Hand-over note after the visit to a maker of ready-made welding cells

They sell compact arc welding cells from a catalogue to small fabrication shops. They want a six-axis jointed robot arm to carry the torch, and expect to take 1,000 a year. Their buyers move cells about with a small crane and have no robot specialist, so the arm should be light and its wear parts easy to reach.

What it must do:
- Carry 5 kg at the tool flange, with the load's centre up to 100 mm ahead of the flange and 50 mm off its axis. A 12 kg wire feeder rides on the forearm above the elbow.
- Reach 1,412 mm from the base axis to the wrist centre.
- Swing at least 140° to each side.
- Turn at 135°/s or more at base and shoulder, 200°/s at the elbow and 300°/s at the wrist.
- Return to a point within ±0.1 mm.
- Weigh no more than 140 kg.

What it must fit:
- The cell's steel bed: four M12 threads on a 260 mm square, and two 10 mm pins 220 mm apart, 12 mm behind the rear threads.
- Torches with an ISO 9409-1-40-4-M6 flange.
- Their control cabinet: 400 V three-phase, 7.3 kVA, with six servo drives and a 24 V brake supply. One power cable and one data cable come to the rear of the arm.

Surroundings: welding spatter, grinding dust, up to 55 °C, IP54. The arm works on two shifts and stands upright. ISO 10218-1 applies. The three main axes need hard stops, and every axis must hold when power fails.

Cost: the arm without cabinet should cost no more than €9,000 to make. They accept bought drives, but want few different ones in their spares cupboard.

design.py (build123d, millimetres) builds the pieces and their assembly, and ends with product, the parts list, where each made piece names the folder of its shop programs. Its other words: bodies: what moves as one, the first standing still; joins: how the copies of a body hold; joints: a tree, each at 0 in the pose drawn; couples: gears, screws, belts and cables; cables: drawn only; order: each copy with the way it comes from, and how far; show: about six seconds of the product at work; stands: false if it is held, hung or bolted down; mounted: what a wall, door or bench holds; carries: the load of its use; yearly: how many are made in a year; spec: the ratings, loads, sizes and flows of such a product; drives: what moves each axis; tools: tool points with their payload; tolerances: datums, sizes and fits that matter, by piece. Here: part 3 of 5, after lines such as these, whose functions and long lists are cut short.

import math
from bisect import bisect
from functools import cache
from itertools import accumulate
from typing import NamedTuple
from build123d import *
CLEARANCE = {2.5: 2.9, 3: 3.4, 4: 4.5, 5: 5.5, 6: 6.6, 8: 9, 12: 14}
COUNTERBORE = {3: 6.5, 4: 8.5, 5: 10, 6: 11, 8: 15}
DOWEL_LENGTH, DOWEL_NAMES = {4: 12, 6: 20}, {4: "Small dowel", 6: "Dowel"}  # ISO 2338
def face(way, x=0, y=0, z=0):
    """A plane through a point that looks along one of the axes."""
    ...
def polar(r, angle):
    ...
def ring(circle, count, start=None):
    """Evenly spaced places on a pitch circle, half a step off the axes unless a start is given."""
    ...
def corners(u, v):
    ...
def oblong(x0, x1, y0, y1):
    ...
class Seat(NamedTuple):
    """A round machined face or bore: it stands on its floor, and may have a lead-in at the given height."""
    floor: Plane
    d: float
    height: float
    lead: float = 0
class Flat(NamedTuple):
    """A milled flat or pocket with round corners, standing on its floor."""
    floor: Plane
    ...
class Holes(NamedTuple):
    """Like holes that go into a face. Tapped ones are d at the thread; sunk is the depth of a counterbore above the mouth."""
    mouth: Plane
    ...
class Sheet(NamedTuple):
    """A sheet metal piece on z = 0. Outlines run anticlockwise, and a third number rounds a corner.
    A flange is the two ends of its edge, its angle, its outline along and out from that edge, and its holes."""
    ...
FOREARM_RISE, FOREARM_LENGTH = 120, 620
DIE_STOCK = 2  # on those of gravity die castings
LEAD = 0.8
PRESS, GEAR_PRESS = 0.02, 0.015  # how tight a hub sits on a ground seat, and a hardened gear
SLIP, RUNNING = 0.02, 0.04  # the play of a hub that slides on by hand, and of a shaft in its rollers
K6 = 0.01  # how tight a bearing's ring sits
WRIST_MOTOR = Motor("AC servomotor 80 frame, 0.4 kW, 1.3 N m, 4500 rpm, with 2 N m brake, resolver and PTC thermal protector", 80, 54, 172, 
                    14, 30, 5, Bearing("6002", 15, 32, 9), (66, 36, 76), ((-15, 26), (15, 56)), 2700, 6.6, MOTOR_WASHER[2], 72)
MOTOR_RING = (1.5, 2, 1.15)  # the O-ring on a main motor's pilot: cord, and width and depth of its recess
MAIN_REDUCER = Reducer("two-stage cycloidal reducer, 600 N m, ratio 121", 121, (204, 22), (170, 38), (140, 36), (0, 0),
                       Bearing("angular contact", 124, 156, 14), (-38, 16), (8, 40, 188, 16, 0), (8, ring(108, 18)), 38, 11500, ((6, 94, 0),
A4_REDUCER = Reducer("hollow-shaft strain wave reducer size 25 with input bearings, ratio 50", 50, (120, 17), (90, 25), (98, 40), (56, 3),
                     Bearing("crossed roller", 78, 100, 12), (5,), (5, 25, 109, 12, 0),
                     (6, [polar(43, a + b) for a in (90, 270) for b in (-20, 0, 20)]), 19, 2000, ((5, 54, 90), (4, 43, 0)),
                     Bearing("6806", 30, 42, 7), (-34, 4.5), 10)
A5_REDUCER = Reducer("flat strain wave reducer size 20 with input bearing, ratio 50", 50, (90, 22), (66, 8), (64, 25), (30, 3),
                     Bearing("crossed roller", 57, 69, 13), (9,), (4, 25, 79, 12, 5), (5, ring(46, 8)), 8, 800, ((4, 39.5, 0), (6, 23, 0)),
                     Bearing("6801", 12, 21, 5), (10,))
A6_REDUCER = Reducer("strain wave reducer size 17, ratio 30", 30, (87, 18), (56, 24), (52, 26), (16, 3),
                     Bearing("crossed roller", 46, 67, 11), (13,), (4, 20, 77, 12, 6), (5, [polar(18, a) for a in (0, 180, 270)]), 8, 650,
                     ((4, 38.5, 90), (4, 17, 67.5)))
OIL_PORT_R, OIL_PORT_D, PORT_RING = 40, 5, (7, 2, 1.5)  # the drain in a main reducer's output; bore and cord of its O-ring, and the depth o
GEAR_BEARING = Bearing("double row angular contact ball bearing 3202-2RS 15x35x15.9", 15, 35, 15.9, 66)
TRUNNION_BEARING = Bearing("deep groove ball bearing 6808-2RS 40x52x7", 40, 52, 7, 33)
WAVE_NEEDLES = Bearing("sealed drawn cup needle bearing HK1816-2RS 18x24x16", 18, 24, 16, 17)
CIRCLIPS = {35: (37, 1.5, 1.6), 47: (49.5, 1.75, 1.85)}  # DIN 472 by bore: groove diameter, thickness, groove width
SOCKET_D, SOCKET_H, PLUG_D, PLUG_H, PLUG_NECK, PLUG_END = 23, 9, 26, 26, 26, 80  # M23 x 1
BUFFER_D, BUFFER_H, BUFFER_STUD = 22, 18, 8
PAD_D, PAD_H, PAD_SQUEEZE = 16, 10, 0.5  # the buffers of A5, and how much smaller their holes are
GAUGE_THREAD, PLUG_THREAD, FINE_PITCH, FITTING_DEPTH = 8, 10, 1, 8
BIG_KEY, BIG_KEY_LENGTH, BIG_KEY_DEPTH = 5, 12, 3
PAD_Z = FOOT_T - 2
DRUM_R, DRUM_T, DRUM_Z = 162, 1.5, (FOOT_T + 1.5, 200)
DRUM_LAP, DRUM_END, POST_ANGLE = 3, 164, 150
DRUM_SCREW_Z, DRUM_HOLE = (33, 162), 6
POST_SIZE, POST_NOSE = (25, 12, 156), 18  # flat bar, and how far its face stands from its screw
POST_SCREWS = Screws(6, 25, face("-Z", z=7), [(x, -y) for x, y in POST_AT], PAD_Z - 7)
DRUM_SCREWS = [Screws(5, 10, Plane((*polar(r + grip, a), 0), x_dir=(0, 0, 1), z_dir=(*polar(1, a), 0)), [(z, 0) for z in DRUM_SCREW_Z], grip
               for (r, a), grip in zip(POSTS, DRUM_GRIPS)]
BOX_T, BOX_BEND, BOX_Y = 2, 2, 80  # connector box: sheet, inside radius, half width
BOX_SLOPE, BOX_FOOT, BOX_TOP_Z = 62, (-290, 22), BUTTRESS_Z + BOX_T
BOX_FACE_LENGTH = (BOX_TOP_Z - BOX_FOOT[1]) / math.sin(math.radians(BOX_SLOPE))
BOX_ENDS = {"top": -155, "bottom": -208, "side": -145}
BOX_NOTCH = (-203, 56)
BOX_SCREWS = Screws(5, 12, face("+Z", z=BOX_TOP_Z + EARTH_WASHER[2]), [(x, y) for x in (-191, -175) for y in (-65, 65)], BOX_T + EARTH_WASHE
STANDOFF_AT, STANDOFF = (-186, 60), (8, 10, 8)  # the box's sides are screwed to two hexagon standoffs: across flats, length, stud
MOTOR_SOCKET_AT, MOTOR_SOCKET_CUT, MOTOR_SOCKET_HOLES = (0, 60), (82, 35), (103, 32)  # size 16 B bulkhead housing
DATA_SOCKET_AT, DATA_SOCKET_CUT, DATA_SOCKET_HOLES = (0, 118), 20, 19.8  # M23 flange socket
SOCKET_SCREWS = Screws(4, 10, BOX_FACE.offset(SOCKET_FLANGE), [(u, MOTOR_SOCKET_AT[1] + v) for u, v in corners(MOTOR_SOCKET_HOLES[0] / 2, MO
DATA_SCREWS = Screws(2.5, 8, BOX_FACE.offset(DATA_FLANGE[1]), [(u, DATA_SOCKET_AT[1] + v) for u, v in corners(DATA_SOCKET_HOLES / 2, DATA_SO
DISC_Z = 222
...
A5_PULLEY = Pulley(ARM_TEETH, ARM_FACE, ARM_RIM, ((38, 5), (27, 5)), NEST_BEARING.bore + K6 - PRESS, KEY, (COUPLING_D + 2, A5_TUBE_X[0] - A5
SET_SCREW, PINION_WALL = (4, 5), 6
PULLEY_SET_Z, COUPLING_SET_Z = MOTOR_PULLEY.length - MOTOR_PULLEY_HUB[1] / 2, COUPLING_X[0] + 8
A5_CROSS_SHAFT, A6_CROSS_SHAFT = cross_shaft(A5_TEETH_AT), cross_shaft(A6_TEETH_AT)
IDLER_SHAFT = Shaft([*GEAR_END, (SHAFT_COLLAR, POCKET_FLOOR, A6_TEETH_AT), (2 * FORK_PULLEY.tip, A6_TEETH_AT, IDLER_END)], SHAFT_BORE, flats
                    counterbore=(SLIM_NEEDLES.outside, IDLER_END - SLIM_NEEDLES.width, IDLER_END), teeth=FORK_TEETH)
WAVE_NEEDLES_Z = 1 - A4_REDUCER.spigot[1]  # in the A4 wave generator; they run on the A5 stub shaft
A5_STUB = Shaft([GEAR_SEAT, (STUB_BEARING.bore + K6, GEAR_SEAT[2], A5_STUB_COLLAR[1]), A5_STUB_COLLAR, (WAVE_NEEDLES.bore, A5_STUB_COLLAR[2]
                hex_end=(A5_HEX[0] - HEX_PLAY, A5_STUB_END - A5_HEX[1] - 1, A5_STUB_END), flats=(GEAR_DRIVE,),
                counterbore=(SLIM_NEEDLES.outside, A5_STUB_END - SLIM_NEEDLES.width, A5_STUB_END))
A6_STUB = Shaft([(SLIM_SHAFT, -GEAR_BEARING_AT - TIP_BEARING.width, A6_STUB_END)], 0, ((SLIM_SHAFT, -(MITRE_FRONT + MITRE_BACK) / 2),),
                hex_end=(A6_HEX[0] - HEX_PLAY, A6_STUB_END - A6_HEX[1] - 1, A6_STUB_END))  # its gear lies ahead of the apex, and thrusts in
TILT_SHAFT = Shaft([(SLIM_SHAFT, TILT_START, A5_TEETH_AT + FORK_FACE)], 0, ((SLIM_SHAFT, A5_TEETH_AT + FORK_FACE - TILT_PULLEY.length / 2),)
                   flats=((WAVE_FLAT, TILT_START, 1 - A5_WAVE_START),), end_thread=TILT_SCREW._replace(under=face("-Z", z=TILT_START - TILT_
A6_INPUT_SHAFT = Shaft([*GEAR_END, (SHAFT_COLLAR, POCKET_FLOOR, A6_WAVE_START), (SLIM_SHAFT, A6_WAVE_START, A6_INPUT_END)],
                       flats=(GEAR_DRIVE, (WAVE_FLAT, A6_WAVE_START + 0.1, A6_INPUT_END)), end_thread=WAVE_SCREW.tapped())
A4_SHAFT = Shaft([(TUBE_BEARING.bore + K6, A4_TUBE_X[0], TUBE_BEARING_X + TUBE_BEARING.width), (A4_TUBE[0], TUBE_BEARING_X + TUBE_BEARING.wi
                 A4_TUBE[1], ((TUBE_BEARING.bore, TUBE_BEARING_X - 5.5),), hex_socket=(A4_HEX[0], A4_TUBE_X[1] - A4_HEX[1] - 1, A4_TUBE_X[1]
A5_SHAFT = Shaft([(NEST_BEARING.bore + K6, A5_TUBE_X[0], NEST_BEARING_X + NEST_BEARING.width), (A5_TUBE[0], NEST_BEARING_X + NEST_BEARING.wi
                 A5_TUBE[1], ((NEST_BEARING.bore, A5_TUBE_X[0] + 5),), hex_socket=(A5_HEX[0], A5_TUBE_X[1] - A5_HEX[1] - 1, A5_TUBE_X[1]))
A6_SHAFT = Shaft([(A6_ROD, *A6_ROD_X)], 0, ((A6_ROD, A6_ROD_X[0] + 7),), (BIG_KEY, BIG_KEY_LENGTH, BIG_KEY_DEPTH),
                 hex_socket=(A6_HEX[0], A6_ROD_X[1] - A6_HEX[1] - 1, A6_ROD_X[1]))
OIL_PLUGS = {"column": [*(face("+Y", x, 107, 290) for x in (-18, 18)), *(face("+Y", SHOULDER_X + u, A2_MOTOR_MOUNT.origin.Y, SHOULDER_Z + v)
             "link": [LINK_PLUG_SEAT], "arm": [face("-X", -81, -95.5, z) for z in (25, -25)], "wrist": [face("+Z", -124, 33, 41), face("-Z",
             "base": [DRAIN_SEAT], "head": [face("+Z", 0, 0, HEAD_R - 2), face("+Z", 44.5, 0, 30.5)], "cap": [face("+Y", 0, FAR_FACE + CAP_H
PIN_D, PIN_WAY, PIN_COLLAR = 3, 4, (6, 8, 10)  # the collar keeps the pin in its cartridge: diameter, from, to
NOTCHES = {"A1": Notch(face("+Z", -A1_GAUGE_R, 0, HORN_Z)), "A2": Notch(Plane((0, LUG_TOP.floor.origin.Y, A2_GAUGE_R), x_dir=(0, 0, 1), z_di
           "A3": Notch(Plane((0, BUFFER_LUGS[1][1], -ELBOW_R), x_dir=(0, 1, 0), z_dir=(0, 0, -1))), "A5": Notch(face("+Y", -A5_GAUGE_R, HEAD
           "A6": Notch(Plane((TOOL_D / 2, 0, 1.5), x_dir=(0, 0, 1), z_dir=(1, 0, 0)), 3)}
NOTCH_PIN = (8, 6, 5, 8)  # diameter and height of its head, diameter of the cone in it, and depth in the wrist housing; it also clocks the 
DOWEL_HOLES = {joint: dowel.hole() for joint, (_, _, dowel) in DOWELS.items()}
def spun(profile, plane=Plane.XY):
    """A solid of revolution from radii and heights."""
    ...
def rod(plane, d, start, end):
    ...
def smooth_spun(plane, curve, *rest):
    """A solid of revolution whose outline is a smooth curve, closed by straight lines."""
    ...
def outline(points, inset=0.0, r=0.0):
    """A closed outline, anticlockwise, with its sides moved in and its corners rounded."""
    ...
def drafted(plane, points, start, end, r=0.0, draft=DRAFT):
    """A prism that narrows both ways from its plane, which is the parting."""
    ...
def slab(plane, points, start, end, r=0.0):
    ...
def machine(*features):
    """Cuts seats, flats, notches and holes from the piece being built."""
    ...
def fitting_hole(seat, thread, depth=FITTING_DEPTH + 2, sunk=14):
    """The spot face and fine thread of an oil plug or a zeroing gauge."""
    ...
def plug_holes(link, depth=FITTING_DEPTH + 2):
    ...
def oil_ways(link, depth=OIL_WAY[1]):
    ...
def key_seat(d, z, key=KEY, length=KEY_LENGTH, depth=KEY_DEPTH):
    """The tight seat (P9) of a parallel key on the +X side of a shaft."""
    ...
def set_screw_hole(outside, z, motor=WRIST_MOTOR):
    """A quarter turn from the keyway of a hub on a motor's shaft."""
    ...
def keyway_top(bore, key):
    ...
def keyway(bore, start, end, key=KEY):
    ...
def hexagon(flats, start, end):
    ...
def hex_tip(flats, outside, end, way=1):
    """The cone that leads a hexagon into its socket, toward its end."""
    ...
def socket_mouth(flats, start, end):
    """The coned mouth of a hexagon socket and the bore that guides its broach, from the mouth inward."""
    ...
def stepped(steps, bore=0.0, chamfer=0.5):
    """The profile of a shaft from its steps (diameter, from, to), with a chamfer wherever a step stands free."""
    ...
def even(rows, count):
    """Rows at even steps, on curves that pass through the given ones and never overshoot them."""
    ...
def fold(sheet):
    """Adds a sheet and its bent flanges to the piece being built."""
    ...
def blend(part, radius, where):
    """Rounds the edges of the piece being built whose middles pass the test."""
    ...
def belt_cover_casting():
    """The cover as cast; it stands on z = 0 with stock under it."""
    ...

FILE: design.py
COVER_SOLE = Flat(face("-Z", -64), 250, 116, 10, 2)
COVER_HOLES = COVER_SCREWS._replace(under=face("+Z", z=COVER_SCREWS.grip)).clear(sunk=9, beyond=2)


def make_belt_cover():
    with BuildPart() as cover:
        add(belt_cover_casting())
        machine(COVER_SOLE, COVER_HOLES)
    return cover.part


@cache
def head_skin():
    near, far, front = HEAD_NEAR - DIE_STOCK - 2, A5_MOUNT.origin.Y + DIE_STOCK + 2, A6_MOUNT.origin.X + DIE_STOCK + 2
    with BuildPart() as skin:
        add(rod(face("+Y"), 2 * HEAD_R, near - 1, far + 1))
        add(drafted(Plane.XY, oblong(-60, 60, near, far), -50, 50, 0, 2), mode=Mode.INTERSECT)
        add(smooth_spun(face("+X"), [(r, x) for x, r in even([(x, r) for r, x in NOSE], 9)], (NOSE[-1][0], front + 1), (0, front + 1), (0, 0)))
        add(drafted(Plane.XY, oblong(-60, front, -60, 60), -50, 50, 0, 2), mode=Mode.INTERSECT)
        add(drafted(Plane.XY, HEAD_EAR, -HEAD_EAR_H, HEAD_EAR_H, 3, 2))
    return skin.part


@cache
def head_room():
    d, near, far = HEAD_ROOM
    with BuildPart() as room:
        add(spun([(0, -50), (HEAD_CORE / 2 + 3, -50), (HEAD_CORE / 2 + 3, -TRUNNION_AT[0] - 1), (HEAD_CORE / 2, near - 1), (d / 2, near + 2), (d / 2, far - 2), (HEAD_CORE / 2, far + 2),
                  (HEAD_CORE / 2, HEAD_FAR_SEAT.floor.origin.Y + DIE_STOCK), (HEAD_FAR_SEAT.d / 2 - DIE_STOCK, HEAD_FAR_SEAT.floor.origin.Y + DIE_STOCK),
                  (HEAD_FAR_SEAT.d / 2 - DIE_STOCK, 50), (0, 50)], face("+Y")))
        step = HEAD_FRONT_SEAT.floor.origin.X + DIE_STOCK
        add(spun([(0, 5), (HEAD_CORE / 2 + 1, 5), (HEAD_CORE / 2 + 1, step), (HEAD_FRONT_SEAT.d / 2 - DIE_STOCK, step), (HEAD_FRONT_SEAT.d / 2 - DIE_STOCK, 100), (0, 100)], face("+X")))
    return room.part


GREASE_WAYS = oil_ways("head", HEAD_R - HEAD_ROOM[0] / 2)


def make_head():
    with BuildPart() as head:
        add(head_skin())
        add(head_room(), mode=Mode.SUBTRACT)
        machine(HEAD_NEAR_FACE, HEAD_TRUNNION_SEAT, HEAD_NEAR_PASSAGE)
        machine(HEAD_FAR_FACE, HEAD_FAR_SEAT, A5_CASE_SCREWS.tapped(), DOWEL_HOLES["A5 case"], HEAD_EAR_FACE, NOTCHES["A5"])
        machine(HEAD_FRONT_FACE, HEAD_FRONT_SEAT, HEAD_BEARING_SEAT, HEAD_FRONT_PASSAGE, HEAD_GROOVE, A6_CASE_SCREWS.tapped(), DOWEL_HOLES["A6 case"])
        machine(*plug_holes("head"), *GREASE_WAYS)
    return head.part


# ================================================================ covers, boxes and holders
POST_HOLES = [Holes(face("-Z"), [(0, 0)], POST_SCREWS.size, POST_SCREWS.length - POST_SCREWS.grip + 2, True),
              Holes(face("+X", POST_NOSE, 0, -PAD_Z), [(0, z) for z in DRUM_SCREW_Z], 5, 10, True)]


def make_cover_post():
    with BuildPart() as post:
        with Locations((POST_NOSE, 0, 0)):
            Box(*POST_SIZE, align=(Align.MAX, Align.CENTER, Align.MIN))
        machine(*POST_HOLES)
    return post.part


def drum_shell(outside, side):
    """Half of the drum; the two halves lap at the front."""
    with BuildPart() as shell:
        with BuildSketch(Plane.XZ.rotated((0, 0, -DRUM_LAP if side > 0 else -DRUM_END))):
            Polygon(*oblong(outside - DRUM_T, outside, *DRUM_Z), align=None)
        revolve(axis=Axis.Z, revolution_arc=DRUM_END + DRUM_LAP)
        machine(*(screws.clear()._replace(mouth=screws.under.offset(1), d=DRUM_HOLE) for screws in (DRUM_SCREWS[0], DRUM_SCREWS[side])))
    return shell.part


def make_inner_drum_shell():
    return drum_shell(DRUM_R - DRUM_T, 1)


def make_outer_drum_shell():
    return drum_shell(DRUM_R, -1)


COLLAR_HOLES = COLLAR_SCREWS._replace(under=face("+Z", z=COLLAR_T)).clear()


def make_drum_collar():
    """Its flange lies on z = 0 and its skirt rises; it hangs upside down under the column."""
    with BuildPart() as collar:
        add(spun([(COLLAR_HOLE / 2, 0), (COLLAR_R, 0), (COLLAR_R, COLLAR_H), (COLLAR_R - COLLAR_T, COLLAR_H), (COLLAR_R - COLLAR_T, COLLAR_T), (COLLAR_HOLE / 2, COLLAR_T)]))
        for r, z, radius in ((COLLAR_R - COLLAR_T, COLLAR_T, COLLAR_BEND), (COLLAR_R, 0, COLLAR_BEND + COLLAR_T)):
            blend(collar, radius, lambda p: abs(math.hypot(p.X, p.Y) - r) + abs(p.Z - z) < 0.01)
        machine(COLLAR_HOLES)
    return collar.part


def connector_box_sheet():
    """The sloping face is the sheet's base, seen from inside; top, bottom and both sides are folded in from it."""
    out = BOX_T + BOX_BEND
    half, low, high = BOX_Y - out, out * math.tan(math.radians(90 - BOX_SLOPE / 2)), BOX_FACE_LENGTH - out * math.tan(math.radians(BOX_SLOPE / 2))
    along, across = polar(1, BOX_SLOPE)
    top_from = BOX_FOOT[0] + BOX_FACE_LENGTH * along + BOX_FACE_LENGTH - high
    top, notch, bottom = BOX_ENDS["top"] - top_from, BOX_NOTCH[0] - top_from, BOX_ENDS["bottom"] - BOX_FOOT[0] - low
    top_outline = [(0, 0), (2 * half, 0), (2 * half, top, 2), (half + BOX_NOTCH[1], top, 2), (half + BOX_NOTCH[1], notch, 2), (half - BOX_NOTCH[1], notch, 2),
                   (half - BOX_NOTCH[1], top, 2), (0, top, 2)]
    top_holes = [(half + y, x - top_from, CLEARANCE[5] + 0.5) for x, y in BOX_SCREWS.at]
    reach, rise = BOX_ENDS["side"] - BOX_FOOT[0], BOX_TOP_Z - BOX_FOOT[1]
    side = [(0, 0), (high - low, 0), (BOX_FACE_LENGTH - low + 2 * out * along / across, out), (reach * along + rise * across - low, reach * across - rise * along - out, 3),
            (reach * along - low, reach * across - out, 3), (0, low * across / along - out)]
    mirrored = [(high - low - p[0], *p[1:]) for p in side[::-1]]
    holes = [(*MOTOR_SOCKET_AT, *MOTOR_SOCKET_CUT), (*DATA_SOCKET_AT, DATA_SOCKET_CUT), *((*at, CLEARANCE[screws.size]) for screws in (SOCKET_SCREWS, DATA_SCREWS) for at in screws.at)]
    x, z = STANDOFF_AT[0] - BOX_FOOT[0], STANDOFF_AT[1] - BOX_FOOT[1]
    u, v, d = x * along + z * across - low, x * across - z * along - out, CLEARANCE[5] + 1
    return Sheet(BOX_T, oblong(-half, half, low, high), holes, BOX_BEND,
                 (((half, low), (half, high), 90, mirrored, [(high - low - u, v, d)]), ((-half, high), (-half, low), 90, side, [(u, v, d)]),
                  ((half, high), (-half, high), BOX_SLOPE, top_outline, top_holes),
                  ((-half, low), (half, low), 180 - BOX_SLOPE, [(0, 0), (2 * half, 0), (2 * half, bottom, 2), (0, bottom, 2)], [])))


def make_connector_box():
    with BuildPart() as box:
        fold(connector_box_sheet())
    return box.part


def bracket_sheet():
    edge, low, high = BRACKET_X + BRACKET_T + BRACKET_BEND, GLAND_AT[1] - BRACKET_EYE[1], GLAND_AT[1] + BRACKET_EYE[1]
    centre = SIDE_PAD_Y - BRACKET_T - BRACKET_BEND - GLAND_AT[0]
    plate = [(edge, low), (edge + 6, low, 3), (edge + 22, DISC_Z, 5), (BRACKET_END, DISC_Z, 5), (BRACKET_END, GLAND_AT[1] - 6, 8), (edge + 16, high, 8), (edge, high)]
    eye = [(0, 0), (high - low, 0), (high - low, centre + BRACKET_EYE[0], 15), (0, centre + BRACKET_EYE[0], 15)]
    return Sheet(BRACKET_T, plate, [(BRACKET_SCREWS.under.origin.X + u, v, CLEARANCE[6]) for u, v in BRACKET_SCREWS.at], BRACKET_BEND,
                 (((edge, high), (edge, low), 90, eye, [(BRACKET_EYE[1] + s * GLAND_PITCH / 2, centre, GLAND_THREAD + 0.5) for s in (1, -1)]),))


def make_conduit_bracket():
    with BuildPart() as bracket:
        fold(bracket_sheet())
    return bracket.part


def make_elbow_cover():
    with BuildPart() as cover:
        with BuildSketch():
            Circle(ELBOW_COVER_D / 2)
            with Locations(ELBOW_COVER_SCREWS.at):
                Circle(CLEARANCE[4] / 2, mode=Mode.SUBTRACT)
        extrude(amount=ELBOW_COVER_T)
    return cover.part


def make_bearing_keeper():
    with BuildPart() as keeper:
        fold(Sheet(KEEPER_T, [(A5_CROSS_X - KEEPER_R, -KEEPER_R, KEEPER_R - 1), (KEEPER_FRONT, -KEEPER_R, 4), (KEEPER_FRONT, KEEPER_R, 4), (A5_CROSS_X - KEEPER_R, KEEPER_R, KEEPER_R - 1)],
                   [(x, 0, KEEPER_HOLE) for x in (A5_CROSS_X, A6_CROSS_X)] + [(*at, CLEARANCE[3]) for at in KEEPER_SCREWS.at]))
    return keeper.part


def resolver_box_mouth():
    """The opening between the walls and the four corner posts."""
    (x, y), (u, v) = (size / 2 - RDC_WALL for size in RDC_SIZE[:2]), (at - RDC_POST for at in RDC_POST_AT[0])
    half = [(x, -v), (x, v), (u, v), (u, y), (-u, y), (-u, v)]
    return half + [(-a, -b) for a, b in half]


@cache
def resolver_box_casting():
    width, length, height = RDC_SIZE
    rim = face("-Z", z=height)
    with BuildPart() as box:
        add(drafted(rim, corners(width / 2, length / 2), 0, height, 6))
        add(drafted(rim, resolver_box_mouth(), 0, height - RDC_FLOOR, 2), mode=Mode.SUBTRACT)
        add([Pos(at) * spun([(0, 2), (RDC_STUD_D / 2 + 0.3, 2), (RDC_STUD_D / 2, BOARD_Z), (0, BOARD_Z)]) for at in RDC_STUD_AT])
    return box.part


RDC_ENTRIES = [Holes(face(way, 0, s * RDC_SIZE[1] / 2, RDC_ENTRY_Z), [(0, 0)], RDC_ENTRY_D, RDC_WALL + 2) for way, s in (("-Y", -1), ("+Y", 1))]
RDC_HOLES = [RDC_SCREWS.clear(), BOARD_SCREWS.tapped(), LID_SCREWS.tapped(), *RDC_ENTRIES]


def make_resolver_box():
    with BuildPart() as box:
        add(resolver_box_casting())
        machine(*RDC_HOLES)
    return box.part


def make_resolver_box_lid():
    with BuildPart() as lid:
        with BuildSketch():
            RectangleRounded(*RDC_SIZE[:2], 6)
            with Locations(RDC_POST_AT):
                Circle(CLEARANCE[4] / 2, mode=Mode.SUBTRACT)
        extrude(amount=RDC_LID)
    return lid.part


def make_resolver_box_gasket():
    with BuildPart() as gasket:
        with BuildSketch():
            RectangleRounded(*RDC_SIZE[:2], 6)
            add(Face(outline(resolver_box_mouth(), 0, 2)), mode=Mode.SUBTRACT)
            with Locations(RDC_POST_AT):
                Circle(CLEARANCE[4] / 2, mode=Mode.SUBTRACT)
        extrude(amount=GASKET_T)
    return gasket.part


def make_resolver_board():
    with BuildPart() as board:
        with BuildSketch():
            Rectangle(*BOARD_SIZE)
            with Locations(RDC_STUD_AT):
                Circle(BOARD_HOLE / 2, mode=Mode.SUBTRACT)
        extrude(amount=BOARD_T)
    return board.part


def clamp_bodies():
    """The outside of a clamp half, and the room in it between its walls and screw bosses."""
    length, width, height = CLAMP_SIZE
    with BuildPart() as outside:
        add(drafted(Plane.XY, corners(length / 2, width / 2), 0, height, 8, 1))
        fillet(outside.faces().sort_by(Axis.Z)[-1].edges(), 1.5)
    with BuildPart() as room:
        add(drafted(Plane.XY, corners(length / 2 - CLAMP_WALL, width / 2 - CLAMP_WALL), 0, height - CLAMP_WALL, 8 - CLAMP_WALL, 1))
        for s in (1, -1):
            boss = [(s * x, y) for x, y in oblong(CLAMP_SPAN / 2 - 5.5, length / 2 + 6, -5.2, 5.2)][::s]
            add(drafted(face("-Z", z=height), boss, 0, height, 4.5, 0.7), mode=Mode.SUBTRACT)
        add([rod(face("+Y", s * CONDUIT_PITCH / 2), CONDUIT_D - CLAMP_BITE, -width, width) for s in (1, -1)])
        add([Pos(s * CLAMP_SPAN / 2) * spun([(0, 0), (CLEARANCE[6] / 2 + 0.25, 0), (CLEARANCE[6] / 2, height), (0, height)]) for s in (1, -1)])
    return outside.part, room.part


def make_clamp_half():
    outside, room = clamp_bodies()
    with BuildPart() as clamp:
        add(outside)
        add(room, mode=Mode.SUBTRACT)
    return clamp.part


STOP_BUFFER_SEATS = [face(way, STOP_BUFFER_AT[0], s * STOP_Y, STOP_BUFFER_AT[1]) for way, s in (("-Y", -1), ("+Y", 1))]
STOP_HOLES = [STOP_SCREWS.clear(beyond=0), Holes(STOP_BUFFER_SEATS[0], [(0, 0)], 6, 2 * STOP_Y, True)]


def make_stop_block():
    with BuildPart() as block:
        add(slab(Plane.XY, oblong(*STOP_X, -STOP_FLANGE[0] / 2, STOP_FLANGE[0] / 2), STOP_TOP_Z - STOP_FLANGE[1], STOP_TOP_Z))
        add(slab(Plane.XY, oblong(*STOP_X, -STOP_Y, STOP_Y), DISC_Z - STOP_H, STOP_TOP_Z))
        machine(*STOP_HOLES)
    return block.part


HOLDER_RELIEF = Seat(face("-Z", z=A6_REDUCER.bearings_at[0] + A6_REDUCER.bearing.width - A6_REDUCER.flange[1] + 0.5), A6_REDUCER.bearing.outside + 1, 7)
HOLDER_STEPS = [Flat(face("+Z", HOLDER_OUT - HOLDER_SIZE[0] / 2, s * (HOLDER_MIDDLE / 2 + 7), HOLDER_EAR), HOLDER_SIZE[0] + 14, 14, 5.5, HOLDER_SIZE[2] - HOLDER_EAR) for s in (1, -1)]
HOLDER_HOLES = [Holes(face("+Z", z=HOLDER_EAR), GAUGE_HOLDER_SCREWS.at, CLEARANCE[4], HOLDER_EAR),
                fitting_hole(face("+X", HOLDER_OUT, 0, HOLDER_GAUGE_Z), GAUGE_THREAD, HOLDER_SIZE[0], 0)]


def make_gauge_holder():
    with BuildPart() as holder:
        with Locations((HOLDER_OUT, 0, 0)):
            Box(*HOLDER_SIZE, align=(Align.MAX, Align.CENTER, Align.MIN))
        machine(HOLDER_RELIEF, *HOLDER_STEPS, *HOLDER_HOLES)
    return holder.part


def notch_pin_profile():
    """Its head stands on z = 0."""
    head, high, _, deep = NOTCH_PIN
    return stepped([(A4_REDUCER.pins[0][0] + 0.03, -A4_REDUCER.flange[1] - deep, 0), (head, 0, high)], chamfer=0.4)[1:-1]


def make_notch_pin():
    profile, (_, high, cone, _) = notch_pin_profile(), NOTCH_PIN
    with BuildPart() as pin:
        add(spun([(0, profile[0][1]), *profile, (cone / 2, high), (0, high - cone / 2)]))
    return pin.part


def post_profile(axis, stock=0.0):
    """A tensioner's post, from its foot on z = 0; the wheel's hub is pressed on down to its shoulder."""
    shoulder = FORK_BELTS[axis][2] - POCKET_FLOOR
    return stepped([(POST_FOOT, 0, shoulder), (TENSIONER.bore + K6 + stock, shoulder, TENSIONER_SCREWS[axis].grip)])[1:-1]


def post_holes(axis):
    length = TENSIONER_SCREWS[axis].grip
    return [Holes(face("+Z", z=length), [(ECCENTRIC, 0)], CLEARANCE[4], length), Holes(face("+Z", z=length), [(-ECCENTRIC, 0)], *POST_SPANNER)]


def tensioner_post(axis):
    profile = post_profile(axis)
    with BuildPart() as post:
        add(spun([(0, 0), *profile, (0, profile[-1][1])]))
        machine(*post_holes(axis))
    return post.part


def make_a5_tensioner_post():
    d, length = POST_NECK
    with BuildPart() as post:
        add(tensioner_post("A5"))
        with BuildSketch():
            Circle(POST_FOOT)
            with Locations((ECCENTRIC, 0)):
                Circle(d / 2, mode=Mode.SUBTRACT)
        extrude(amount=length, mode=Mode.SUBTRACT)
    return post.part


def make_a6_tensioner_post():
    return tensioner_post("A6")


def make_pulley_flange():
    return make_ring(CLEARANCE[4], *FORK_RIM)


# ================================================================ shafts and pulleys
REAMER_RUN = 0.6  # how much deeper than it is reamed a needle bearing's seat is drilled


def key_seats(shaft):
    return [key_seat(d, z, *shaft.key) for d, z in shaft.keys]


def shaft_profile(shaft, chamfer=0.5):
    """The outside of a shaft, from its low end."""
    profile = stepped(shaft.steps, shaft.bore, chamfer)[1:-1]
    return profile[:-2] + hex_tip(shaft.hex_end[0], shaft.steps[-1][0], shaft.hex_end[2]) if shaft.hex_end else profile


def groove_shape(tip):
    """The radius on which a groove's round bottom is centred, and the angle from there to where a tooth's tip radius meets the rim."""
    root, corner = tip - GROOVE_DEPTH + GROOVE_W / 2, tip - TOOTH_TIP_R
    return root, math.degrees(math.acos((root ** 2 + corner ** 2 - (GROOVE_W / 2 + TOOTH_TIP_R) ** 2) / (2 * root * corner)))


def belt_grooves(tip, teeth, start, width):
    """Cuts the grooves of a belt pulley from the piece being built."""
    root, angle = groove_shape(tip)
    flank = Vector(root, 0) + (Vector(polar(tip - TOOTH_TIP_R, angle)) - Vector(root, 0)).normalized() * GROOVE_W / 2
    with BuildPart() as groove:
        with BuildSketch(Plane.XY.offset(start)):
            with BuildLine():
                bottom = ThreePointArc((flank.X, -flank.Y), (tip - GROOVE_DEPTH, 0), flank)
                TangentArc(bottom @ 1, polar(tip, angle), tangent=bottom % 1)
                Polyline(polar(tip, angle), polar(tip + 1, angle), polar(tip + 1, -angle), polar(tip, -angle))
                TangentArc(bottom @ 0, polar(tip, -angle), tangent=-(bottom % 0))
            make_face()
        extrude(amount=width)
    add([Rot(0, 0, (k + 0.5) * 360 / teeth) * groove.part for k in range(teeth)], mode=Mode.SUBTRACT)


def turned_shaft(shaft):
    profile = shaft_profile(shaft)
    with BuildPart() as piece:
        add(spun([(shaft.bore / 2, profile[0][1]), *profile, (shaft.bore / 2, profile[-1][1])]))
        if shaft.counterbore:
            d, start, end = shaft.counterbore
            add([rod(Plane.XY, d, start, end), rod(Plane.XY, d - 0.2, start - REAMER_RUN, end + REAMER_RUN)], mode=Mode.SUBTRACT)
        if shaft.keys:
            machine(*key_seats(shaft))
        if shaft.hex_end:
            flats, start, end = shaft.hex_end
            add(rod(Plane.XY, 2 * flats, start, end) - hexagon(*shaft.hex_end), mode=Mode.SUBTRACT)
        if shaft.hex_socket:
            mouth = socket_mouth(*shaft.hex_socket)
            r, floor = mouth[-1]
            add([hexagon(*shaft.hex_socket), spun([(0, mouth[0][1]), *mouth, (0, floor - 0.6 * r * (not shaft.bore))])], mode=Mode.SUBTRACT)
        for flat, start, end in shaft.flats:
            add(slab(Plane.XY, oblong(flat, 10, -10, 10), start, end), mode=Mode.SUBTRACT)
        if shaft.end_thread:
            machine(shaft.end_thread)
        if shaft.teeth:
            d, start, end = shaft.steps[-1]
            belt_grooves(d / 2, shaft.teeth, start, end - start)
    return piece.part


def make_a4_shaft():
    return turned_shaft(A4_SHAFT)


def make_a5_shaft():
    return turned_shaft(A5_SHAFT)


def make_a6_shaft():
    return turned_shaft(A6_SHAFT)


def make_a5_stub_shaft():
    return turned_shaft(A5_STUB)


def make_a6_stub_shaft():
    return turned_shaft(A6_STUB)


def make_a5_cross_shaft():
    return turned_shaft(A5_CROSS_SHAFT)


def make_a6_cross_shaft():
    return turned_shaft(A6_CROSS_SHAFT)


def make_idler_shaft():
    return turned_shaft(IDLER_SHAFT)


def make_tilt_shaft():
    return turned_shaft(TILT_SHAFT)


def make_a6_input_shaft():
    return turned_shaft(A6_INPUT_SHAFT)


def pulley_profiles(pulley):
    """Outside and inside of a pulley's blank, each from its toothed end."""
    top, r = pulley.width + pulley.rim[1], pulley.bore / 2
    outside = [(pulley.tip - pulley.lead, 0), (pulley.tip, pulley.lead), (pulley.tip, pulley.width), (pulley.rim[0] / 2, pulley.width), (pulley.rim[0] / 2, top)]
    for d, length in pulley.hub:
        outside += [(d / 2, top), (d / 2, top := top + length)]
    inside = [(r + 0.4, 0), (r, 0.4)]
    if pulley.recess:
        d, depth = pulley.recess
        inside = [(d / 2 + 0.4, 0), (d / 2, 0.4), (d / 2, depth), (r, depth)]
    return outside, inside + [(r, top - 0.4), (r + 0.4, top)]


def toothed_pulley(pulley, *holes):
    outside, inside = pulley_profiles(pulley)
    with BuildPart() as piece:
        add(spun(outside + inside[::-1]))
        belt_grooves(pulley.tip, pulley.teeth, 0, pulley.width)
        add(keyway(pulley.bore, 0, pulley.length, pulley.key), mode=Mode.SUBTRACT)
        if holes:
            machine(*holes)
    return piece.part


PULLEY_SET_HOLE, COUPLING_SET_HOLE = set_screw_hole(MOTOR_PULLEY_HUB[0], PULLEY_SET_Z), set_screw_hole(COUPLING_D, COUPLING_SET_Z)


def make_motor_pulley():
    return toothed_pulley(MOTOR_PULLEY, PULLEY_SET_HOLE)


def make_a4_pulley():
    return toothed_pulley(A4_PULLEY)


def make_a5_pulley():
    return toothed_pulley(A5_PULLEY)

def make_fork_pulley():
    return toothed_pulley(FORK_PULLEY)


def make_tilt_pulley():
    return toothed_pulley(TILT_PULLEY)


def coupling_profiles():
    (start, end), motor, shaft = COUPLING_X, WRIST_MOTOR.shaft / 2 + 0.01, (A6_ROD - PRESS) / 2
    inside = [(motor + 0.5, start), (motor, start + 0.5), (motor, COUPLING_STEP), (shaft, COUPLING_STEP), (shaft, end - 0.5), (shaft + 0.5, end)]
    return stepped([(COUPLING_D, start, end)])[1:-1], inside


def make_coupling():
    outside, inside = coupling_profiles()
    with BuildPart() as coupling:
        add(spun(outside + inside[::-1]))
        add(keyway(WRIST_MOTOR.shaft, *COUPLING_X, BIG_KEY), mode=Mode.SUBTRACT)
        machine(COUPLING_SET_HOLE)
    return coupling.part


def trunnion_profiles():
    (start, end), (collar, low, high), seat = TRUNNION_AT, TRUNNION_COLLAR, (GEAR_BEARING.outside - K6) / 2
    outside = stepped([(TRUNNION_BEARING.bore + TRUNNION_PRESS, start, low), (collar, low, high), (TRUNNION_BEARING.bore + K6, high, end)])[1:-1]
    return outside, [(seat + 0.5, start), (seat, start + 0.5), (seat, POCKET_FLOOR), (KEEPER_HOLE / 2, POCKET_FLOOR), (KEEPER_HOLE / 2, end)]


def make_trunnion():
    outside, inside = trunnion_profiles()
    with BuildPart() as trunnion:
        add(spun(outside + inside[::-1]))
    return trunnion.part


CAP_STEM = FAR_FACE - FAR_INNER + A5_REDUCER.recess[1] - 0.5
CAP_HOLES = A5_OUTPUT_SCREWS._replace(under=face("+Z", z=A5_OUTPUT_SCREWS.under.origin.Y - FAR_FACE)).clear(sunk=CAP_H)._replace(depth=3)
CAP_PLUG_HOLE = fitting_hole(face("+Z", z=OIL_PLUGS["cap"][0].origin.Y - FAR_FACE), PLUG_THREAD, sunk=3)
CAP_WAY = Holes(CAP_PLUG_HOLE.mouth, [(0, 0)], 7, CAP_H + CAP_STEM)


def cap_profile():
    """Its stem pilots the A5 reducer in the thin prong."""
    stem, r = A5_REDUCER.recess[0] / 2 - 0.015, CAP_D / 2
    return [(stem - LEAD, -CAP_STEM), (stem, LEAD - CAP_STEM), (stem, 0), (r, 0), (r, 2), (r - 2, 4), (r - 9, 6), (r - 20, CAP_H)]


def make_a5_cap():
    with BuildPart() as cap:
        add(spun([(0, -CAP_STEM), *cap_profile(), (0, CAP_H)]))
        machine(CAP_HOLES, CAP_PLUG_HOLE, CAP_WAY)
    return cap.part


TOOL_FACE = face("+Z", z=TOOL_T)
TOOL_PILOT = A6_REDUCER.recess[1] - 0.5
TOOL_THREADS = Holes(TOOL_FACE, ring(TOOL_CIRCLE, 4), TOOL_THREAD, TOOL_T, True)
TOOL_PIN_HOLE = Holes(TOOL_FACE, [(0, TOOL_CIRCLE / 2)], TOOL_PIN, TOOL_T)
TOOL_DOWEL_HOLE = Holes(TOOL_FACE, [polar(*A6_REDUCER.pins[1][1:])], DOWEL_HOLES["A6 output"].d, TOOL_T)
TOOL_HOLES = TOOL_SCREWS._replace(under=face("+Z", z=TOOL_SCREWS.grip)).clear(sunk=TOOL_T - TOOL_SCREWS.grip)._replace(sunk_d=9)


def tool_flange_profiles():
    r, floor = TOOL_CENTRE[0] / 2, TOOL_T - TOOL_CENTRE[1]
    return stepped([(A6_REDUCER.recess[0] - 0.03, -TOOL_PILOT, 0), (TOOL_D - 0.02, 0, TOOL_T)])[1:-1], [(r, floor), (r, TOOL_T - 0.3), (r + 0.3, TOOL_T)]


def make_tool_flange():
    outside, inside = tool_flange_profiles()
    with BuildPart() as flange:
        add(spun([(0, -TOOL_PILOT), *outside, *inside[::-1], (0, inside[0][1])]))
        machine(TOOL_THREADS, TOOL_PIN_HOLE, TOOL_DOWEL_HOLE, TOOL_HOLES, NOTCHES["A6"])
    return flange.part


# ================================================================ bought parts
SCREW_HEADS = {"ISO4762": {2.5: (4.5, 2.5, 2), 3: (5.5, 3, 2.5), 4: (7, 4, 3), 5: (8.5, 5, 4), 6: (10, 6, 5), 8: (13, 8, 6), 12: (18, 12, 10)},
               "ISO7380": {3: (5.7, 1.65, 2), 4: (7.6, 2.2, 2.5), 5: (9.5, 2.75, 3)}}  # across, high, key
ANCHOR_D, ANCHOR_LENGTH, ANCHOR_WASHER, ANCHOR_HEAD = 12, 35, (13, 24, 2.5), (18, 7.5)


@cache
def screw_shape(kind, size, length):
    d, h, key = SCREW_HEADS[kind][size]
    r, tip = size / 2, min(0.12 * size, 0.6)
    head = [(d / 2, 0.9 * h), (d / 2 - 0.1 * h, h)] if kind == "ISO4762" else [(d / 2, 0.15 * h), (0.45 * d, 0.4 * h), (0.3 * d, 0.85 * h), (0.62 * key, h)]
    with BuildPart() as screw:
        add(spun([(0, -length), (r - tip, -length), (r, tip - length), (r, 0), (d / 2, 0), *head, (0, h)]))
        add(hexagon(key, 0.45 * h, h), mode=Mode.SUBTRACT)
    return screw.part


def screwed(frame, *sets):
    return [place * screw_shape(s.kind, s.size, s.length) for s in sets for place in s.places(frame)]


def make_ring(bore, outside, width, start=0.0):
    with BuildPart() as part:
        with BuildSketch(Plane.XY.offset(start)):
            Circle(outside / 2)
            Circle(bore / 2, mode=Mode.SUBTRACT)
        extrude(amount=width)
    return part.part


def under_heads(frame, washer, *sets):
    return [place * OVER * washer for fixing in sets for place in fixing.places(frame)]


def make_dowel(d):
    with BuildPart() as dowel:
        add(spun(stepped([(d, 0, DOWEL_LENGTH[d])], chamfer=d / 10)))
    return dowel.part


def make_anchor_bolt():
    """It goes into the bed that the robot stands on."""
    with BuildPart() as bolt:
        add(make_nut(0, *ANCHOR_HEAD))
        add(spun(stepped([(ANCHOR_D, -ANCHOR_LENGTH, 1)])))
    return bolt.part


def make_nut(thread, flats, height):
    with BuildPart() as nut:
        add(hexagon(flats, 0, height))
        add(spun(stepped([(1.16 * flats, 0, height)], thread, height / 10)), mode=Mode.INTERSECT)
    return nut.part


def make_set_screw():
    d, length = SET_SCREW
    with BuildPart() as screw:
        add(spun([(0, -length), (d / 2 - 0.5, -length), (d / 2, 0.5 - length), (d / 2, 0), (0, 0)]))
        add(hexagon(d / 2, -2, 0), mode=Mode.SUBTRACT)
    return screw.part


def set_in(frame, hole, motor=WRIST_MOTOR):
    """Where a set screw stands when its tip bears on the motor's shaft."""
    return frame * face("+Y", 0, motor.shaft / 2 + SET_SCREW[1], hole.mouth.origin.Z).location


def race(bearing):
    """The inner ring's outside, with the groove that the balls run in."""
    r, w = bearing.bore / 2 + 0.16 * (bearing.outside - bearing.bore), bearing.width
    return [(r, 0.3), (r, 0.35 * w), (r - 0.4, 0.35 * w), (r - 0.4, 0.65 * w), (r, 0.65 * w), (r, w - 0.3)]


def make_inner_ring(bearing):
    groove, bore = race(bearing), bearing.bore / 2
    with BuildPart() as part:
        add(spun([(bore, 0), (groove[0][0], 0), *groove[1:-1], (groove[0][0], bearing.width), (bore, bearing.width)]))
    return part.part


def make_outer_ring(bearing):
    """With the balls and seals."""
    out, w = bearing.outside / 2, bearing.width
    balls = [(r + 0.02, z + math.copysign(0.02, w / 2 - z)) for r, z in race(bearing)]
    land = out - (balls[0][0] - bearing.bore / 2)
    with BuildPart() as part:
        add(spun([(land, balls[0][1]), (land, 0), (out, 0), (out, w), (land, w), (land, balls[-1][1]), *balls[::-1]]))
    return part.part


def make_pressed_ring(bore, outside, length, play=0.0):
    """A needle bearing or a lip seal."""
    return make_ring(bore + play, outside + PRESS, length)


def make_tensioner_wheel():
    with BuildPart() as wheel:
        add(make_outer_ring(TENSIONER))
        belt_grooves(TENSIONER.outside / 2, FORK_TEETH, 0, TENSIONER.width)
    return wheel.part


def make_port_ring():
    bore, cord, depth = PORT_RING
    return Solid.make_torus((bore + cord) / 2, cord / 2, Plane.XY.offset(depth / 2))


def make_motor_ring(motor):
    cord, _, depth = MOTOR_RING
    return Solid.make_torus((motor.pilot + cord) / 2, cord / 2, Plane.XY.offset(depth / 2))


def make_standoff():
    flats, length, stud = STANDOFF
    with BuildPart() as standoff:
        add([hexagon(flats, 0, length), rod(Plane.XY, 5, -stud, 0)])
        add(rod(Plane.XY, 5, 2, length), mode=Mode.SUBTRACT)
    return standoff.part


def make_circlip(bore):
    groove, thickness, _ = CIRCLIPS[bore]
    with BuildPart() as clip:
        add(make_ring(bore - 5, groove, thickness))
        add(slab(Plane.XY, oblong(0, bore, -4, 4), 0, thickness), mode=Mode.SUBTRACT)
    return clip.part


def make_key(width, length):
    """It lies along z, with its underside on x = 0."""
    with BuildPart() as key:
        with BuildSketch(Plane((0, 0, 0), x_dir=(0, 0, 1), z_dir=(1, 0, 0))):
            SlotOverall(length, width)
        extrude(amount=width)
    return key.part


def keyed(frame, shaft, key):
    return [frame * Pos(seat.floor.origin) * key for seat in key_seats(shaft)]


def make_belt(pulley, span):
    """Its back, lying on the tips of two like pulleys; the teeth are left out"""
    with BuildPart() as belt:
        with BuildSketch():
            with Locations((span / 2, 0)):
                SlotCenterToCenter(span, 2 * (pulley.tip + BELT_BACK))
                SlotCenterToCenter(span, 2 * pulley.tip, mode=Mode.SUBTRACT)
        extrude(amount=BELT_WIDTH)
    return belt.part


def make_fork_belt(axis):
    """Its back, round both pulleys and the tensioner; the teeth are left out"""
    centres = Wire.make_polygon([(FORK_BELTS[axis][0], 0), (0, 0), TENSIONER_AT[axis]])
    with BuildPart() as belt:
        extrude(Face(centres.offset_2d(FORK_PULLEY.tip + BELT_BACK), [centres.offset_2d(FORK_PULLEY.tip)]), BELT_WIDTH, (0, 0, 1))
    return belt.part


def make_mitre_gear(bore, flat=0):
    """A straight bevel gear with its apex at the origin; a tooth gap, and its flat or keyway, lie toward +x."""
    m, lean, pressure = MITRE_MODULE, math.sqrt(0.5), math.radians(20)
    pitch = m * MITRE_TEETH / 2
    cone = pitch / lean
    small = 1 - MITRE_FACE / cone

    def on_back(height):
        return pitch + height * lean, pitch - height * lean

    def flank(height):
        angle = math.acos(min(1, cone * math.cos(pressure) / (cone + height)))
        half = (math.pi * m / 4 + BACKLASH / 2) / cone + math.tan(angle) - angle - math.tan(pressure) + pressure
        r, z = on_back(height)
        return r / z * math.cos(half / lean), r / z * math.sin(half / lean)

    side = [flank(m * k) for k in (-1.25, -0.6, 0, 0.55, 1.1)]
    gap = Solid.make_loft([Wire.make_polygon([(x * z, y * z, z) for x, y in side + [(x, -y) for x, y in side[::-1]]]) for z in (pitch / 2, pitch + 3)], ruled=True)
    (tip_r, tip_z), (back_r, back_z) = on_back(m), on_back(-2 * m)
    front_r = (tip_r + tip_z) * small - MITRE_FRONT
    with BuildPart() as gear:
        add(spun([(bore / 2, MITRE_FRONT), (front_r, MITRE_FRONT), (tip_r * small, tip_z * small), (tip_r, tip_z), (back_r, back_z), (MITRE_HUB / 2, back_z),
                  (MITRE_HUB / 2, MITRE_BACK), (bore / 2, MITRE_BACK)]))
        add([Rot(0, 0, 360 * k / MITRE_TEETH) * gap for k in range(MITRE_TEETH)], mode=Mode.SUBTRACT, clean=False)
        if flat:
            add(slab(Plane.XY, oblong(flat + 0.01, bore / 2 + 0.5, -3.5, 3.5), MITRE_FRONT, MITRE_BACK))
        else:
            add(keyway(bore, 0, MITRE_BACK), mode=Mode.SUBTRACT, clean=False)
    return gear.part


# ---------------------------------------------------------------- servomotors, inside
BRAKE_LENGTH, RESOLVER, AIR_GAP = 20, (15, 28, 48, 14), 0.5  # the resolver's bore, air gap diameter, outside and length


def motor_stack(motor):
    """Where the front bearing, stator, rear bearing, brake and resolver begin, counted from the rear of each."""
    front = -2 - motor.bearing.width
    stator = front - 5 - motor.stator[2]
    rear = stator - 5 - motor.bearing.width
    return front, stator, rear, rear - 2 - BRAKE_LENGTH, rear - 4 - BRAKE_LENGTH - RESOLVER[3]


def socket_planes(motor):
    return [Plane((motor.square / 2, across, back - motor.length), x_dir=(0, 0, 1), z_dir=(1, 0, 0)) for across, back in motor.sockets]


def eight_sides(square, flats):
    half, flat = square / 2, flats / 2
    return [(half, -flat), (half, flat), (flat, half), (-flat, half), (-half, flat), (-half, -flat), (-flat, -half), (flat, -half)]


def make_motor_housing(motor):
    half, end = motor.square / 2, -motor.length
    front, stator, rear, brake, resolver = motor_stack(motor)
    seat, wide, lip, brake_r = motor.bearing.outside / 2, motor.stator[0] / 2, motor.bearing.bore / 2 + 0.3, 0.42 * motor.stator[0]
    eight, covers = eight_sides(motor.square, motor.flat), eight_sides(motor.square, motor.rear_flat or motor.flat)
    with BuildPart() as housing:
        add(slab(Plane.XY, corners(half, half), -motor.flange, 0, 0.16 * motor.square))
        for sides, start, stop in ((covers, end, brake + 3), (covers, brake + 4, stator - 1), (eight, stator, -motor.flange)):
            add(slab(Plane.XY, sides, start, stop, 2))
        add(Solid.extrude(Face(Plane.XY.offset(end + 1) * outline(eight, 1)), (0, 0, -end - 2 - motor.flange)))
        add([rod(Plane.XY, motor.pilot - 0.03, 0, 3), rod(Plane.XY, 38, end - motor.square / 10, end)])
        add([rod(face("+Z", x, y), COUNTERBORE[motor.screw] + 2, end, -motor.flange) for x, y in ring(motor.circle, 4)], mode=Mode.SUBTRACT)
        add([rod(plane, SOCKET_D, 0, SOCKET_H) for plane in socket_planes(motor)])
        add(spun([(0, 3), (lip, 3), (lip, -2), (seat, -2), (seat, front), (wide, front), (wide, stator - 5), (seat, stator - 5), (seat, rear - 2), (brake_r, rear - 2), (brake_r, brake),
                  (RESOLVER[2] / 2, brake), (RESOLVER[2] / 2, resolver - 1), (0, resolver - 1)]), mode=Mode.SUBTRACT)
        machine(motor.screws(face("-Z")).clear()._replace(d=motor.hole))
    return housing.part


def make_motor_rotor(motor):
    front, stator, rear, brake, resolver = motor_stack(motor)
    journal = motor.bearing.bore - 0.04
    with BuildPart() as rotor:
        add(spun(stepped([(RESOLVER[0] - 0.04, resolver, brake), (journal, brake, stator - 4.9), (journal + 5, stator - 4.9, stator), (motor.stator[1] - 2 * AIR_GAP, stator, front - 5),
                          (journal + 5, front - 5, front - 0.1), (journal, front - 0.1, 6), (motor.shaft, 6, motor.shaft_length)])))
        add(slab(Plane.XY, oblong(0, keyway_top(motor.shaft, motor.key) - 0.3, 0.02 - motor.key / 2, motor.key / 2 - 0.02), 9, motor.shaft_length - 2))
    return rotor.part


class MotorParts:
    """The parts of one size of servomotor, all in its own frame."""

    def __init__(self, motor):
        self.front, stator, self.rear, brake, resolver = motor_stack(motor)
        bore, gap, outside, length = RESOLVER
        self.housing, self.rotor = make_motor_housing(motor), make_motor_rotor(motor)
        self.stator = make_ring(motor.stator[1], motor.stator[0], motor.stator[2], stator)
        self.bearing = make_ring(*motor.bearing[1:4])
        self.brake = make_ring(motor.bearing.bore + 1, 0.84 * motor.stator[0], BRAKE_LENGTH, brake)
        self.resolver_stator = make_ring(gap + AIR_GAP, outside, length, resolver)
        self.resolver_rotor = make_ring(bore - 0.04, gap - AIR_GAP, length, resolver)

    def bearings(self, *frames):
        return [frame * Pos(0, 0, z) * self.bearing for frame in frames for z in (self.front, self.rear)]


def make_plug_elbow():
    with BuildPart() as elbow:
        add(spun([(SOCKET_D / 2, 0), (PLUG_D / 2, 0), (PLUG_D / 2, 11), (11, 13), (11, PLUG_H + 9), (8, PLUG_H + 12), (0, PLUG_H + 12), (0, SOCKET_H + 1), (SOCKET_D / 2, SOCKET_H + 1)]))
        add(rod(face("+X", z=PLUG_H), 20, 0, PLUG_NECK))
    return elbow.part


def make_plug_barrel():
    r = PLUG_D / 2
    with BuildPart() as barrel:
        add(spun([(0, PLUG_NECK), (r - 1, PLUG_NECK), (r, PLUG_NECK + 1), (r, PLUG_NECK + 16), (r - 2, PLUG_NECK + 17), (r - 2, PLUG_END - 16), (r - 1, PLUG_END - 15),
                  (r - 1, PLUG_END - 5), (7, PLUG_END), (0, PLUG_END)], face("+X", z=PLUG_H)))
    return barrel.part


# ---------------------------------------------------------------- reducers, inside; teeth and cranks are left out
def cycloidal(reducer):
    return len(reducer.bearings_at) == 2


def wheel_d(reducer):
    """Across the cycloid discs or the flexspline."""
    return (reducer.bearing.bore + reducer.bearing.outside) / 2 if cycloidal(reducer) else reducer.spigot[0] - 6


def o_ring(reducer):
    """Bore, cord and place of the O-ring on a reducer's spigot."""
    cord = 2.5 if cycloidal(reducer) else 1.5
    return reducer.spigot[0] - 1.6 * cord, cord, -1.5 - 2 * cord


def dowel_slot(pin, start, end):
    """It is a little long toward the axis, so that only the pilot centres the joint."""
    d, r, angle = pin
    return slab(Plane.XY.rotated((0, 0, angle)), oblong(r - d / 2 - 0.3, r + d / 2 + 0.3, -d / 2 - SLIP, d / 2 + SLIP), start, end, d / 2 - 0.1)


def wave_seats(reducer):
    return [rod(Plane.XY, reducer.wave_bearing.outside, z, z + reducer.wave_bearing.width) for z in reducer.wave_bearings_at]


def make_reducer_case(reducer):
    (flange, thick), (spigot, deep), bearing = reducer.flange, reducer.spigot, reducer.bearing
    r, top = spigot / 2 - 0.015, reducer.bearings_at[-1] + bearing.width
    bore, cord, z = o_ring(reducer)
    nose = [(bearing.outside / 2 + 4, thick), (bearing.outside / 2 + 4, top)] if cycloidal(reducer) else []
    inside = wheel_d(reducer) / 2 + 0.3
    with BuildPart() as case:
        add(spun([(inside, -deep), (r - 0.5, -deep), (r, 0.5 - deep), (r, z - 0.7 * cord), (bore / 2, z - 0.7 * cord), (bore / 2, z + 0.7 * cord), (r, z + 0.7 * cord), (r, 0),
                  (flange / 2, 0), (flange / 2, thick - 1), (flange / 2 - 1, thick), *nose, (inside, top if nose else thick)]))
        add([rod(Plane.XY, bearing.outside, z, z + bearing.width) for z in reducer.bearings_at], mode=Mode.SUBTRACT)
        if reducer.cover:
            lip, back = reducer.wave_bearing.outside / 2 - 3, -deep - reducer.cover
            add(spun([(lip, back), (r - 0.5, back), (r - 0.5, -deep), (inside, -deep), (inside, -deep - 1), (lip, -deep - 1)]))
            add(wave_seats(reducer)[0], mode=Mode.SUBTRACT)
        screws = reducer.case_screws(Plane.XY)
        machine(screws.clear(sunk=reducer.case_screw[4])._replace(sunk_d=7.6))
        if reducer is A6_REDUCER:  # its counterbores run out through the rim
            add([slab(screws.under.rotated((0, 0, math.degrees(math.atan2(v, u)))), oblong(math.hypot(u, v), flange, -3.6, 3.6), 0, thick) for u, v in screws.at], mode=Mode.SUBTRACT)
        pin = reducer.pins[0]
        add(dowel_slot(pin, 0, DOWEL_LENGTH[pin[0]] / 2 + 1 if pin[0] in DOWEL_LENGTH else thick), mode=Mode.SUBTRACT)
    return case.part


def output_holes(reducer):
    size, at = reducer.output_screw
    return Holes(face("+Z", z=reducer.output[1]), at, size, 2.2 * size, True)


def make_reducer_output(reducer):
    (d, top), deep, bearing = reducer.output, reducer.spigot[1], reducer.bearing
    core, wheel, low = bearing.bore / 2 - 0.02, wheel_d(reducer) / 2, reducer.bearings_at[-1] - 0.05
    head = [(core, low), (core, low + bearing.width + 0.1), (d / 2, low + bearing.width + 0.1), (d / 2, top - 0.5), (d / 2 - 0.5, top)]
    with BuildPart() as output:
        if cycloidal(reducer):
            first, hole = bearing.width - deep + 0.05, reducer.input_bore / 2
            middle = (first + low) / 2
            add(spun([(hole, -deep), (core, -deep), (core, first), (wheel, first), (wheel, middle - 1), (core, middle - 1), (core, middle + 1), (wheel, middle + 1), (wheel, low),
                      *head, (0, top), (0, 12), (12.5, 12), (12.5, -6), (hole, -6)]))
            if reducer is MAIN_REDUCER:
                add(rod(face("+Z", OIL_PORT_R), OIL_PORT_D, -deep, top), mode=Mode.SUBTRACT)
        else:
            hole = {A4_REDUCER.name: WAVE_NEEDLES.outside + 1, A5_REDUCER.name: 19}.get(reducer.name, 0) / 2
            add(spun([(wheel - 1, -deep), (wheel, -deep), (wheel, low), *head, (hole, top), (hole, low - 2), (wheel - 1, low - 2)]))
            machine(Seat(face("+Z", z=top - reducer.recess[1]), *reducer.recess))
            if reducer.wave_bearing:
                wave, z = reducer.wave_bearing, reducer.wave_bearings_at[-1]
                add([wave_seats(reducer)[-1], rod(Plane.XY, wave.outside - 6, low - 2, z + wave.width + 1)], mode=Mode.SUBTRACT)
        machine(output_holes(reducer))
        pin = reducer.pins[1]
        add(dowel_slot(pin, top - DOWEL_LENGTH[pin[0]] / 2 - 1, top), mode=Mode.SUBTRACT)
    return output.part


def pinion_hole(motor, gap):
    return set_screw_hole(motor.shaft + 2 * PINION_WALL, motor.shaft_length / 2 - gap, motor)


def make_pinion(motor, gap):
    """It slides on its motor's keyed shaft, and a set screw holds it there."""
    tip = motor.shaft_length - gap
    with BuildPart() as pinion:
        add(spun(stepped([(motor.shaft + 2 * PINION_WALL, 6 - gap, tip + 4), (18, tip + 4, -4), (24, -4, 10)])))
        add([rod(Plane.XY, motor.shaft + 0.02, -gap, tip + 1), keyway(motor.shaft, -gap, tip, motor.key)], mode=Mode.SUBTRACT)
        machine(pinion_hole(motor, gap))
    return pinion.part


def flatted_bore(start, end):
    return rod(Plane.XY, SLIM_SHAFT + SLIP, start, end) - slab(Plane.XY, oblong(WAVE_FLAT + SLIP / 2, 9, -9, 9), start, end)


def wave_wheel(reducer, width):
    start = 1 - reducer.spigot[1]
    return wheel_d(reducer) - 2.2, start, start + width


def make_a4_wave_generator():
    """Its shoulders lie between the unit's two ball bearings, and its hexagon goes into the A4 shaft."""
    wheel, (_, bore, _, width, _), (rear, front) = wave_wheel(A4_REDUCER, 12), A4_REDUCER.wave_bearing, A4_REDUCER.wave_bearings_at
    shoulder, flats = A4_TUBE_X[1] + 0.5 - FOREARM_LENGTH - A4_MOUNT.origin.X, A4_HEX[0] - HEX_PLAY
    end, low, high = shoulder - A4_HEX[1], rear + width + 0.05, front - 0.05
    with BuildPart() as wave:
        add(spun([(0, end), *hex_tip(flats, bore, end, -1)[::-1], (bore / 2, shoulder), (0, shoulder)]))
        add(hexagon(flats, end, shoulder), mode=Mode.INTERSECT)
        add(spun(stepped([(bore, shoulder, low), (bore + 4, low, wheel[1]), wheel, (bore + 4, wheel[2], high), (bore, high, front + width)])))
        add([rod(Plane.XY, A4_REDUCER.input_bore, end, 0), rod(Plane.XY, WAVE_NEEDLES.outside, WAVE_NEEDLES_Z, front + width)], mode=Mode.SUBTRACT)
    return wave.part


def make_a5_wave_generator():
    """Its hub is held both ways by the ball bearing in the flexspline."""
    wheel, (_, bore, _, width, _), (z,) = wave_wheel(A5_REDUCER, 8), A5_REDUCER.wave_bearing, A5_REDUCER.wave_bearings_at
    with BuildPart() as wave:
        add(spun(stepped([wheel, (bore + 3, wheel[2], z - 0.05), (bore, z - 0.05, z + width + 0.05), (bore + 3, z + width + 0.05, A5_WAVE_HUB)], CLEARANCE[3], 0.3)))
        add([flatted_bore(wheel[1], A5_WAVE_FLOOR), spun([(0, wheel[1]), (SLIM_SHAFT / 2 + LEAD, wheel[1]), (0, wheel[1] + SLIM_SHAFT / 2 + LEAD)])], mode=Mode.SUBTRACT)
    return wave.part


def make_a6_wave_generator():
    wheel = wave_wheel(A6_REDUCER, 8)
    with BuildPart() as wave:
        add(spun(stepped([wheel, (18, wheel[2], wheel[1] + WAVE_LENGTH)])))
        add([flatted_bore(wheel[1], wheel[1] + WAVE_LENGTH), spun([(0, wheel[1]), (SLIM_SHAFT / 2 + 0.5, wheel[1]), (SLIM_SHAFT / 2, wheel[1] + 0.5), (0, wheel[1] + 0.5)])], mode=Mode.SUBTRACT)
    return wave.part


class ReducerParts:
    """The parts of one size of reducer, all in its own frame."""
    SEAL = 4

    def __init__(self, reducer):
        bearing, self.at = reducer.bearing, reducer.bearings_at
        self.case, self.output = make_reducer_case(reducer), make_reducer_output(reducer)
        r, w = bearing.bore / 2, bearing.width
        self.bearing = spun([(r, 0), (bearing.outside / 2, 0), (bearing.outside / 2, w), (r + self.SEAL - 1, w), (r + self.SEAL - 1, w - self.SEAL), (r, w - self.SEAL)])
        self.seal = make_ring(bearing.bore, bearing.bore + 2 * self.SEAL - 2, self.SEAL, self.at[-1] + w - self.SEAL)
        bore, cord, self.ring_at = o_ring(reducer)
        self.o_ring = Solid.make_torus((bore + cord) / 2, cord / 2)
        if wave := reducer.wave_bearing:
            ball_bearing = make_ring(wave.bore + RUNNING, wave.outside, wave.width)
            self.wave_bearings = [Pos(0, 0, z) * ball_bearing for z in reducer.wave_bearings_at]

    def bearings(self, *frames):
        return [frame * Pos(0, 0, z) * self.bearing for frame in frames for z in self.at]

    def o_rings(self, *frames):
        return [frame * Pos(0, 0, self.ring_at) * self.o_ring for frame in frames]


# ---------------------------------------------------------------- fittings
def make_buffer():
    r = BUFFER_D / 2
    with BuildPart() as buffer:
        add(spun([(0, -BUFFER_STUD), (3, -BUFFER_STUD), (3, 0), (r, 0), (r, BUFFER_H), (0, BUFFER_H)]))
        fillet(buffer.faces().sort_by(Axis.Z)[-1].edges(), 2.5)
    return buffer.part


def make_oil_plug():
    with BuildPart() as plug:
        add(spun(stepped([(PLUG_THREAD, -FITTING_DEPTH, 0), (14, 0, 3)])))
        add(hexagon(5, -2, 3), mode=Mode.SUBTRACT)
    return plug.part


def make_pad():
    with BuildPart() as pad:
        add(rod(Plane.XY, PAD_D, 0, PAD_H))
        fillet(pad.faces().sort_by(Axis.Z)[-1].edges(), 1.5)
    return pad.part


def make_belt_port_plug():
    with BuildPart() as plug:
        add(spun(stepped([(BELT_PORTS.d, 2 - BELT_PORTS.depth, 0), (BELT_PORTS.sunk_d - 2, 0, 3)])))
        add(hexagon(10, -3, 3), mode=Mode.SUBTRACT)
    return plug.part


def make_window_plug():
    """Its rim lies on z = 0, and its stem is squeezed into the belt window."""
    length, width, r = BELT_WINDOW.length / 2, BELT_WINDOW.width / 2, BELT_WINDOW.r
    with BuildPart() as plug:
        add([slab(Plane.XY, corners(length + 0.2, width + 0.2), -8, 0, r + 0.2), slab(Plane.XY, corners(length + 1, width + 1), 0, 1, r + 1)])
    return plug.part


def make_breather():
    with BuildPart() as breather:
        add(spun(stepped([(GAUGE_THREAD, -FITTING_DEPTH, 0), (13, 0, 5), (12, 5, 10)], chamfer=1)))
        add(rod(Plane.XY, 4, -FITTING_DEPTH, 7), mode=Mode.SUBTRACT)
    return breather.part


def make_zeroing_gauge():
    """The cartridge, with its cap on; the spring under the pin's collar is drawn as a part of it"""
    d, start, end = PIN_COLLAR
    with BuildPart() as gauge:
        add(spun(stepped([(GAUGE_THREAD, -FITTING_DEPTH, 0), (13, 0, 5), (12, 5, 13)], chamfer=1)))
        add([rod(Plane.XY, PIN_D + RUNNING, -FITTING_DEPTH, start), rod(Plane.XY, d + RUNNING, start, end)], mode=Mode.SUBTRACT)
    return gauge.part


def make_gauge_pin(reach):
    d, start, end = PIN_COLLAR
    with BuildPart() as pin:
        add(spun([(0, -reach), (PIN_D / 2, PIN_D * 0.85 - reach), (PIN_D / 2, start), (d / 2, start), (d / 2, end), (0, end)]))
    return pin.part
